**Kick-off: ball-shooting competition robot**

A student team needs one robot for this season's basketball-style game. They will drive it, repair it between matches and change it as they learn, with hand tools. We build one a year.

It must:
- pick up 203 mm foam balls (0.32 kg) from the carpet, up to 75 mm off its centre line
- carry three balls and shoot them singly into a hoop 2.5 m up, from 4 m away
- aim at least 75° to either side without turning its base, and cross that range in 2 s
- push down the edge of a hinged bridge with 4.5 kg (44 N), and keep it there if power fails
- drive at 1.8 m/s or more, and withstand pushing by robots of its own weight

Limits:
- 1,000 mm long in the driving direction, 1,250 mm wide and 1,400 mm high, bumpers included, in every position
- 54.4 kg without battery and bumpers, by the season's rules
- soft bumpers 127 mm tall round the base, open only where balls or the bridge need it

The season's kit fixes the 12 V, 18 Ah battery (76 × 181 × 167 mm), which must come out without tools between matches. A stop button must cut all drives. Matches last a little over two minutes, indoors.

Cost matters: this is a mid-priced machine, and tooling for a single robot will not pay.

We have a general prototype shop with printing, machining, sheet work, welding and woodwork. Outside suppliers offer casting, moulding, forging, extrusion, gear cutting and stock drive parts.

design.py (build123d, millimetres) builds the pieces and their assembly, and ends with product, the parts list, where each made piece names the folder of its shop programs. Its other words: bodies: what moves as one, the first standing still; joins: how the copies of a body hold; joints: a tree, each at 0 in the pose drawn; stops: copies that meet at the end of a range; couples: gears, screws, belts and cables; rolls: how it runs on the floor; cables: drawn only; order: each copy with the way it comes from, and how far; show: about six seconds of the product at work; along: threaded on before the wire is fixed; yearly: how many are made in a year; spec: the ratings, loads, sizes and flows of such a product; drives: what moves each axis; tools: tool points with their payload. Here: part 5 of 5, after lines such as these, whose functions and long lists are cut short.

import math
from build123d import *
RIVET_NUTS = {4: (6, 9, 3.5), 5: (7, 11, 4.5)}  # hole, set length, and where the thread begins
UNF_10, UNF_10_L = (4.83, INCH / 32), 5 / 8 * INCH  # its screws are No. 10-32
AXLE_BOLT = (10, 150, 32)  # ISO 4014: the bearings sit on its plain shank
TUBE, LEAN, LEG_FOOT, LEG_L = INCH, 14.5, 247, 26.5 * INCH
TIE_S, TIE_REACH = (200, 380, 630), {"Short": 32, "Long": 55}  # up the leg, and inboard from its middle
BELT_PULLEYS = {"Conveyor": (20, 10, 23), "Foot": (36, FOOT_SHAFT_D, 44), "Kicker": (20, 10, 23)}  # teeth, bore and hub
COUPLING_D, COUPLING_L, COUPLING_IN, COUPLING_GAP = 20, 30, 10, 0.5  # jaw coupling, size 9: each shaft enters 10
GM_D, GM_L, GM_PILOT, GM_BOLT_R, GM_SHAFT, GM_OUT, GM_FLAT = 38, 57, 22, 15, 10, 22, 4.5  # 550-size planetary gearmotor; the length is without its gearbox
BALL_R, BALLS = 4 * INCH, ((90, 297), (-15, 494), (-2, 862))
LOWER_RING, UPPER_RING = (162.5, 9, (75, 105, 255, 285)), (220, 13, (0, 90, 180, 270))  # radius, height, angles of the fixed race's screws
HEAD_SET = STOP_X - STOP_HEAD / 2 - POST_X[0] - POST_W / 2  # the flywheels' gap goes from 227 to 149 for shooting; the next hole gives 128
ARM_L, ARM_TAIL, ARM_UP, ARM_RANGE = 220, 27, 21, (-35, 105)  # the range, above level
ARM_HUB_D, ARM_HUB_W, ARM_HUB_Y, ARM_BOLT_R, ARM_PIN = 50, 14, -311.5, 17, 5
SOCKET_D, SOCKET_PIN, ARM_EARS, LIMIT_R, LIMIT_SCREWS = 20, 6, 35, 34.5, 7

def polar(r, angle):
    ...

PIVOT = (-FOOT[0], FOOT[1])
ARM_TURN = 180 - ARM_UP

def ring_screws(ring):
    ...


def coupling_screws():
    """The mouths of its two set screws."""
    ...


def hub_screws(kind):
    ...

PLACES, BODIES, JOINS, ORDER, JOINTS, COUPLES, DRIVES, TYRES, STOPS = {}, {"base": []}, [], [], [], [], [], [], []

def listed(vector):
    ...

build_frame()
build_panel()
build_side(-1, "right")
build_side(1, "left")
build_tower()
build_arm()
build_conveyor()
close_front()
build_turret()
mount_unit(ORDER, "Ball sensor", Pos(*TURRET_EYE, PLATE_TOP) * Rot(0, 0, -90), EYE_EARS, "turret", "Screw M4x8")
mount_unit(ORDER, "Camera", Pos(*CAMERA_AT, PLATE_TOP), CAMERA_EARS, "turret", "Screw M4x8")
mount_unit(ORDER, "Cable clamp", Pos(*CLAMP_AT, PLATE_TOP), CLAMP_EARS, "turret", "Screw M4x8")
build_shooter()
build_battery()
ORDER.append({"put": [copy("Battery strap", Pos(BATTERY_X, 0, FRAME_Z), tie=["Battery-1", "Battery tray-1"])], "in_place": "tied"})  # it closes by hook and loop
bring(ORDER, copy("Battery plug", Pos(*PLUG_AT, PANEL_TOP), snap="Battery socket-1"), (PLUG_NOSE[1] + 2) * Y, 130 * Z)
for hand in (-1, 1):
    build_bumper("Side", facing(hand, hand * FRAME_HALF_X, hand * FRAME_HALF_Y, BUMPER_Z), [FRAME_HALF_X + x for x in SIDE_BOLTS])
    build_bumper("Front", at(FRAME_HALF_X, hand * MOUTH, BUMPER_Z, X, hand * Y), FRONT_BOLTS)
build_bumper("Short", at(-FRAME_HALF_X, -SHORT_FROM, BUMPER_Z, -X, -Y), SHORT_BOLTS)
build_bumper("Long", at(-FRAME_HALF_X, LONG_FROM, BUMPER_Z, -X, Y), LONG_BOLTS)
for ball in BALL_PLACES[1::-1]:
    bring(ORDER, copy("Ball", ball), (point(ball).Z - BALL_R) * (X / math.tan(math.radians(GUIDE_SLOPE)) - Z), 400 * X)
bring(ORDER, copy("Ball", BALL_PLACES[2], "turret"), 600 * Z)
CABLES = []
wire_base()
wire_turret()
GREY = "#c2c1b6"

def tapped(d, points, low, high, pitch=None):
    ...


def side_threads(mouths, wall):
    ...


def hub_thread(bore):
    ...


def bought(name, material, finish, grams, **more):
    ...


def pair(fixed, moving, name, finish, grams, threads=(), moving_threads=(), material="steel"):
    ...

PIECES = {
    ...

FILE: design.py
    **pair("Drive encoder", "Drive encoder rotor", "through-bore encoder 10 mm, 360 lines, 5 V", "black paint", (18, 3), (), hub_thread(10), "aluminium"),
    **pair("Arm encoder", "Arm encoder rotor", "through-bore absolute encoder 20 mm, 5 V", "black paint", (15, 5), (), hub_thread(SOCKET_D), "aluminium"),
    **pair("Lower ring fixed race", "Lower ring turning race", "turntable ball bearing ring 325 mm", "aluminium", (290, 270), (), tapped(4, ring_screws(LOWER_RING), 1, LOWER_RING[1]), "aluminium"),
    **pair("Upper ring fixed race", "Upper ring turning race", "turntable ball bearing ring 440 mm", "aluminium", (570, 540), (), tapped(4, ring_screws(UPPER_RING), 1, UPPER_RING[1]), "aluminium"),
    **{f"Rivet nut M{d}": bought(f"countersunk steel rivet nut M{d}", "steel", "zinc steel", 1.5, threads=tapped(d, [(0, 0)], -length, -plain)) for d, (_, length, plain) in RIVET_NUTS.items()},
    **{f"{size} cable tie": bought("cable tie 4.8 x 200", "PA6", GREY + " plastic", 1) for size in (*TIE_REACH, "Motor")},
    "Axle bolt": bought("hexagon bolt ISO 4014 M10x150, 8.8", "steel", "zinc steel", 102, threads=[{"male": True, "d": AXLE_BOLT[0], "pitch": 1.5, "from": [0, 0, AXLE_BOLT[2] - AXLE_BOLT[1]], "to": [0, 0, -AXLE_BOLT[1]]}]),
    "Thick washer M6": bought("thick washer DIN 7349 M6", "steel", "zinc steel", 4.6),
    "Slot grommet": bought("oblong rubber grommet for a 40 x 14 slot", "rubber", GREY + " rubber", 2),
    "Round grommet": bought("rubber grommet for a 12 mm hole", "rubber", GREY + " rubber", 1),
    "Motor screw": bought("socket cap screw No. 10-32 UNF x 5/8 inch", "steel", "blackened steel", 3, threads=[{"male": True, "d": UNF_10[0], "pitch": UNF_10[1], "from": [0, 0, 0], "to": [0, 0, -UNF_10_L]}]),
    "Pinion retainer": bought("push-on retaining ring for an 8 mm shaft", "spring steel", "blackened steel", 0.5),
    "Tread rivet": bought("large-flange blind rivet 4.8 x 18", "aluminium", "aluminium", 2, set=True),
    "Jaw coupling": bought("elastic jaw coupling 20 x 30, bores 10, 5 N m, 10 N m peak", "aluminium", "aluminium", 18, threads=side_threads(coupling_screws(), (COUPLING_D - GM_SHAFT) / 2)),
    **{f"{kind} belt pulley": bought(f"timing belt pulley HTD 5M, {count} teeth, 15 wide, bore {bore}", "aluminium", "aluminium", grams, threads=side_threads(hub_screws(kind), (hub - bore) / 2))
       for (kind, (count, bore, hub)), grams in zip(BELT_PULLEYS.items(), (42, 110, 42))},
    "Chain": bought("roller chain ANSI 35, 68 links with a connecting link", "steel", "steel", 210),
    "Conveyor cord": bought("round polyurethane belt 6 mm, 850 long", "TPU", GREY + " plastic", 30),
    "Transfer belt": bought("timing belt HTD 320-5M-15", "rubber", GREY + " rubber", 18),
    "Kicker belt": bought("timing belt HTD 475-5M-15", "rubber", GREY + " rubber", 26),
    "Feeder cord": bought("round polyurethane belt 6 mm, 548 long", "TPU", GREY + " plastic", 20),
    "Side foam": bought("two foam tubes 63.5 mm, 709 long", "foam", "light grey foam", 120),
    "Front foam": bought("two foam tubes 63.5 mm, 354 long", "foam", "light grey foam", 59),
    "Short foam": bought("two foam tubes 63.5 mm, 221 long", "foam", "light grey foam", 37),
    "Long foam": bought("two foam tubes 63.5 mm, 791 long", "foam", "light grey foam", 135),
    "T-nut M5": bought("pronged T-nut M5 x 12", "steel", "zinc steel", 3, threads=tapped(5, [(0, 0)], -12, 1)),
    "Board spacer": bought("nylon spacer 6 x 3.2 x 5", "PA6", "white plastic", 0.1),
    "Battery": bought("sealed lead-acid battery 12 V 18 Ah", "ABS", GREY + " plastic", 5900),
    "Terminal boot": bought("insulating battery terminal boot for 6 AWG", "rubber EPDM", GREY + " rubber", 3),
    "Battery strap": bought("hook-and-loop strap 25 mm", "fabric", GREY + " fabric", 20),
    "Battery plug": bought("keyed two-pole battery plug with pull handle for 6 AWG, 120 A", "PC", "red plastic", 60),
    "Battery socket": bought("keyed two-pole battery socket for 6 AWG, 120 A", "PC", "red plastic", 45),
    "Main breaker": bought("main circuit breaker 120 A with push-to-open stop button and stud boots", "bakelite", "black plastic", 180),
    "Distribution board": bought("power distribution board 12 V 120 A with 20, 30 and 40 A breakers, and 24 V and 5 V outlets", "ABS", "blue plastic", 730),
    "Robot controller": bought("robot controller with four module slots, 24 V 20 W", "aluminium", "grey paint", 1050),
    "Radio": bought("wireless bridge 5 V 10 W", "ABS", "white plastic", 230),
    "Motor controller": bought("brushed motor speed controller with fan, 12 V, 40 A, 140 A peak", "ABS", "black plastic", 115),
    "Cable clamp": bought("split cable clamp for two 6 mm leads", "PA6", GREY + " plastic", 6),
    "Cord grip": bought("split strain-relief clamp for six cords", "PA6", GREY + " plastic", 24),
    "Junction box": bought("junction box with cord grips, three keyed two-pole 45 A plugs, a keyed five-pole plug and a shielded RJ45 coupler", "ABS", GREY + " plastic", 150),
    "Signal lamp": bought("signal lamp 12 V 1 W", "PC", "orange plastic", 60),
    "Limit switch": bought("inductive proximity switch 12 V, NPN open collector, 5 mm range on all metals", "PBT-GF30", GREY + " plastic", 12),
    "Ball sensor": bought("diffuse photoelectric sensor 12 V, NPN open collector", "ABS", GREY + " plastic", 20),
    "Top ball sensor": bought("diffuse photoelectric sensor 12 V, NPN open collector, top view, 150 mm range", "ABS", GREY + " plastic", 20),
    "Camera": bought("network camera with ring light, 5 V 3 W", "ABS", GREY + " plastic", 95),
    "Ball": bought("foam basketball 8 inch", "foam", GREY + " foam", 320, prop=True),
}
ARM_TIP = (PIVOT[0] + polar(ARM_L, ARM_TURN)[0], ARM_HUB_Y + ARM_HUB_W + TUBE / 2, PIVOT[1] + polar(ARM_L, ARM_TURN)[1])

product = {
    "name": "Ball-shooting competition robot",
    "yearly": 1,
    "pieces": PIECES,
    "bodies": BODIES,
    "joins": JOINS,
    "joints": JOINTS,
    "stops": STOPS,
    "couples": COUPLES,
    "drives": DRIVES,
    "rolls": {"along": [1, 0, 0], "wheels": TYRES, "driven_by": TYRES[0][0]},
    "tools": [{"on": "Arm-1", "at": listed(ARM_TIP), "payload_kg": 4.5}, {"on": "Shooter plate-1", "at": [BALLS[2][0], 0, BALLS[2][1]], "payload_kg": 0.32}],  # the push that tips the bridge, and one ball
    "cables": CABLES,
    "order": ORDER,
    "show": [
        {"move": {"tall head": HEAD_SET}, "seconds": 0.7},  # set by hand, before the match
        {"move": {"left drive": 360, "right drive": 360, "pickup": 1080, "conveyor": 1080}, "seconds": 1.3},
        {"move": {"arm": -56, "pickup": 1800}, "seconds": 0.8},
        {"move": {"arm": 50, "turret": 60}, "seconds": 1},
        {"move": {"turret": -45, "high flywheel": -720, "low flywheel": 720}, "seconds": 1.1},
        {"move": {"high flywheel": -2520, "low flywheel": 2880, "feeder": -720, "conveyor": 2520}, "seconds": 1.4, "steady": True},
    ],
    "spec": {
        "grams": 66600,  # the sum of the pieces and wiring: 53.6 kg, with 6 kg of battery and 7 kg of bumpers
        "size": [886, 1092, 1251],
        "volts": 12,
        "loads": [{"on": "Arm-1", "newtons": 195, "way": [0, 0, 1], "at": listed(ARM_TIP)}, {"on": "Flywheel shaft-1", "newtons": 300, "way": [-0.86, 0, 0.5]}],  # the arm's motor stalled; a ball in the nip
    },
}
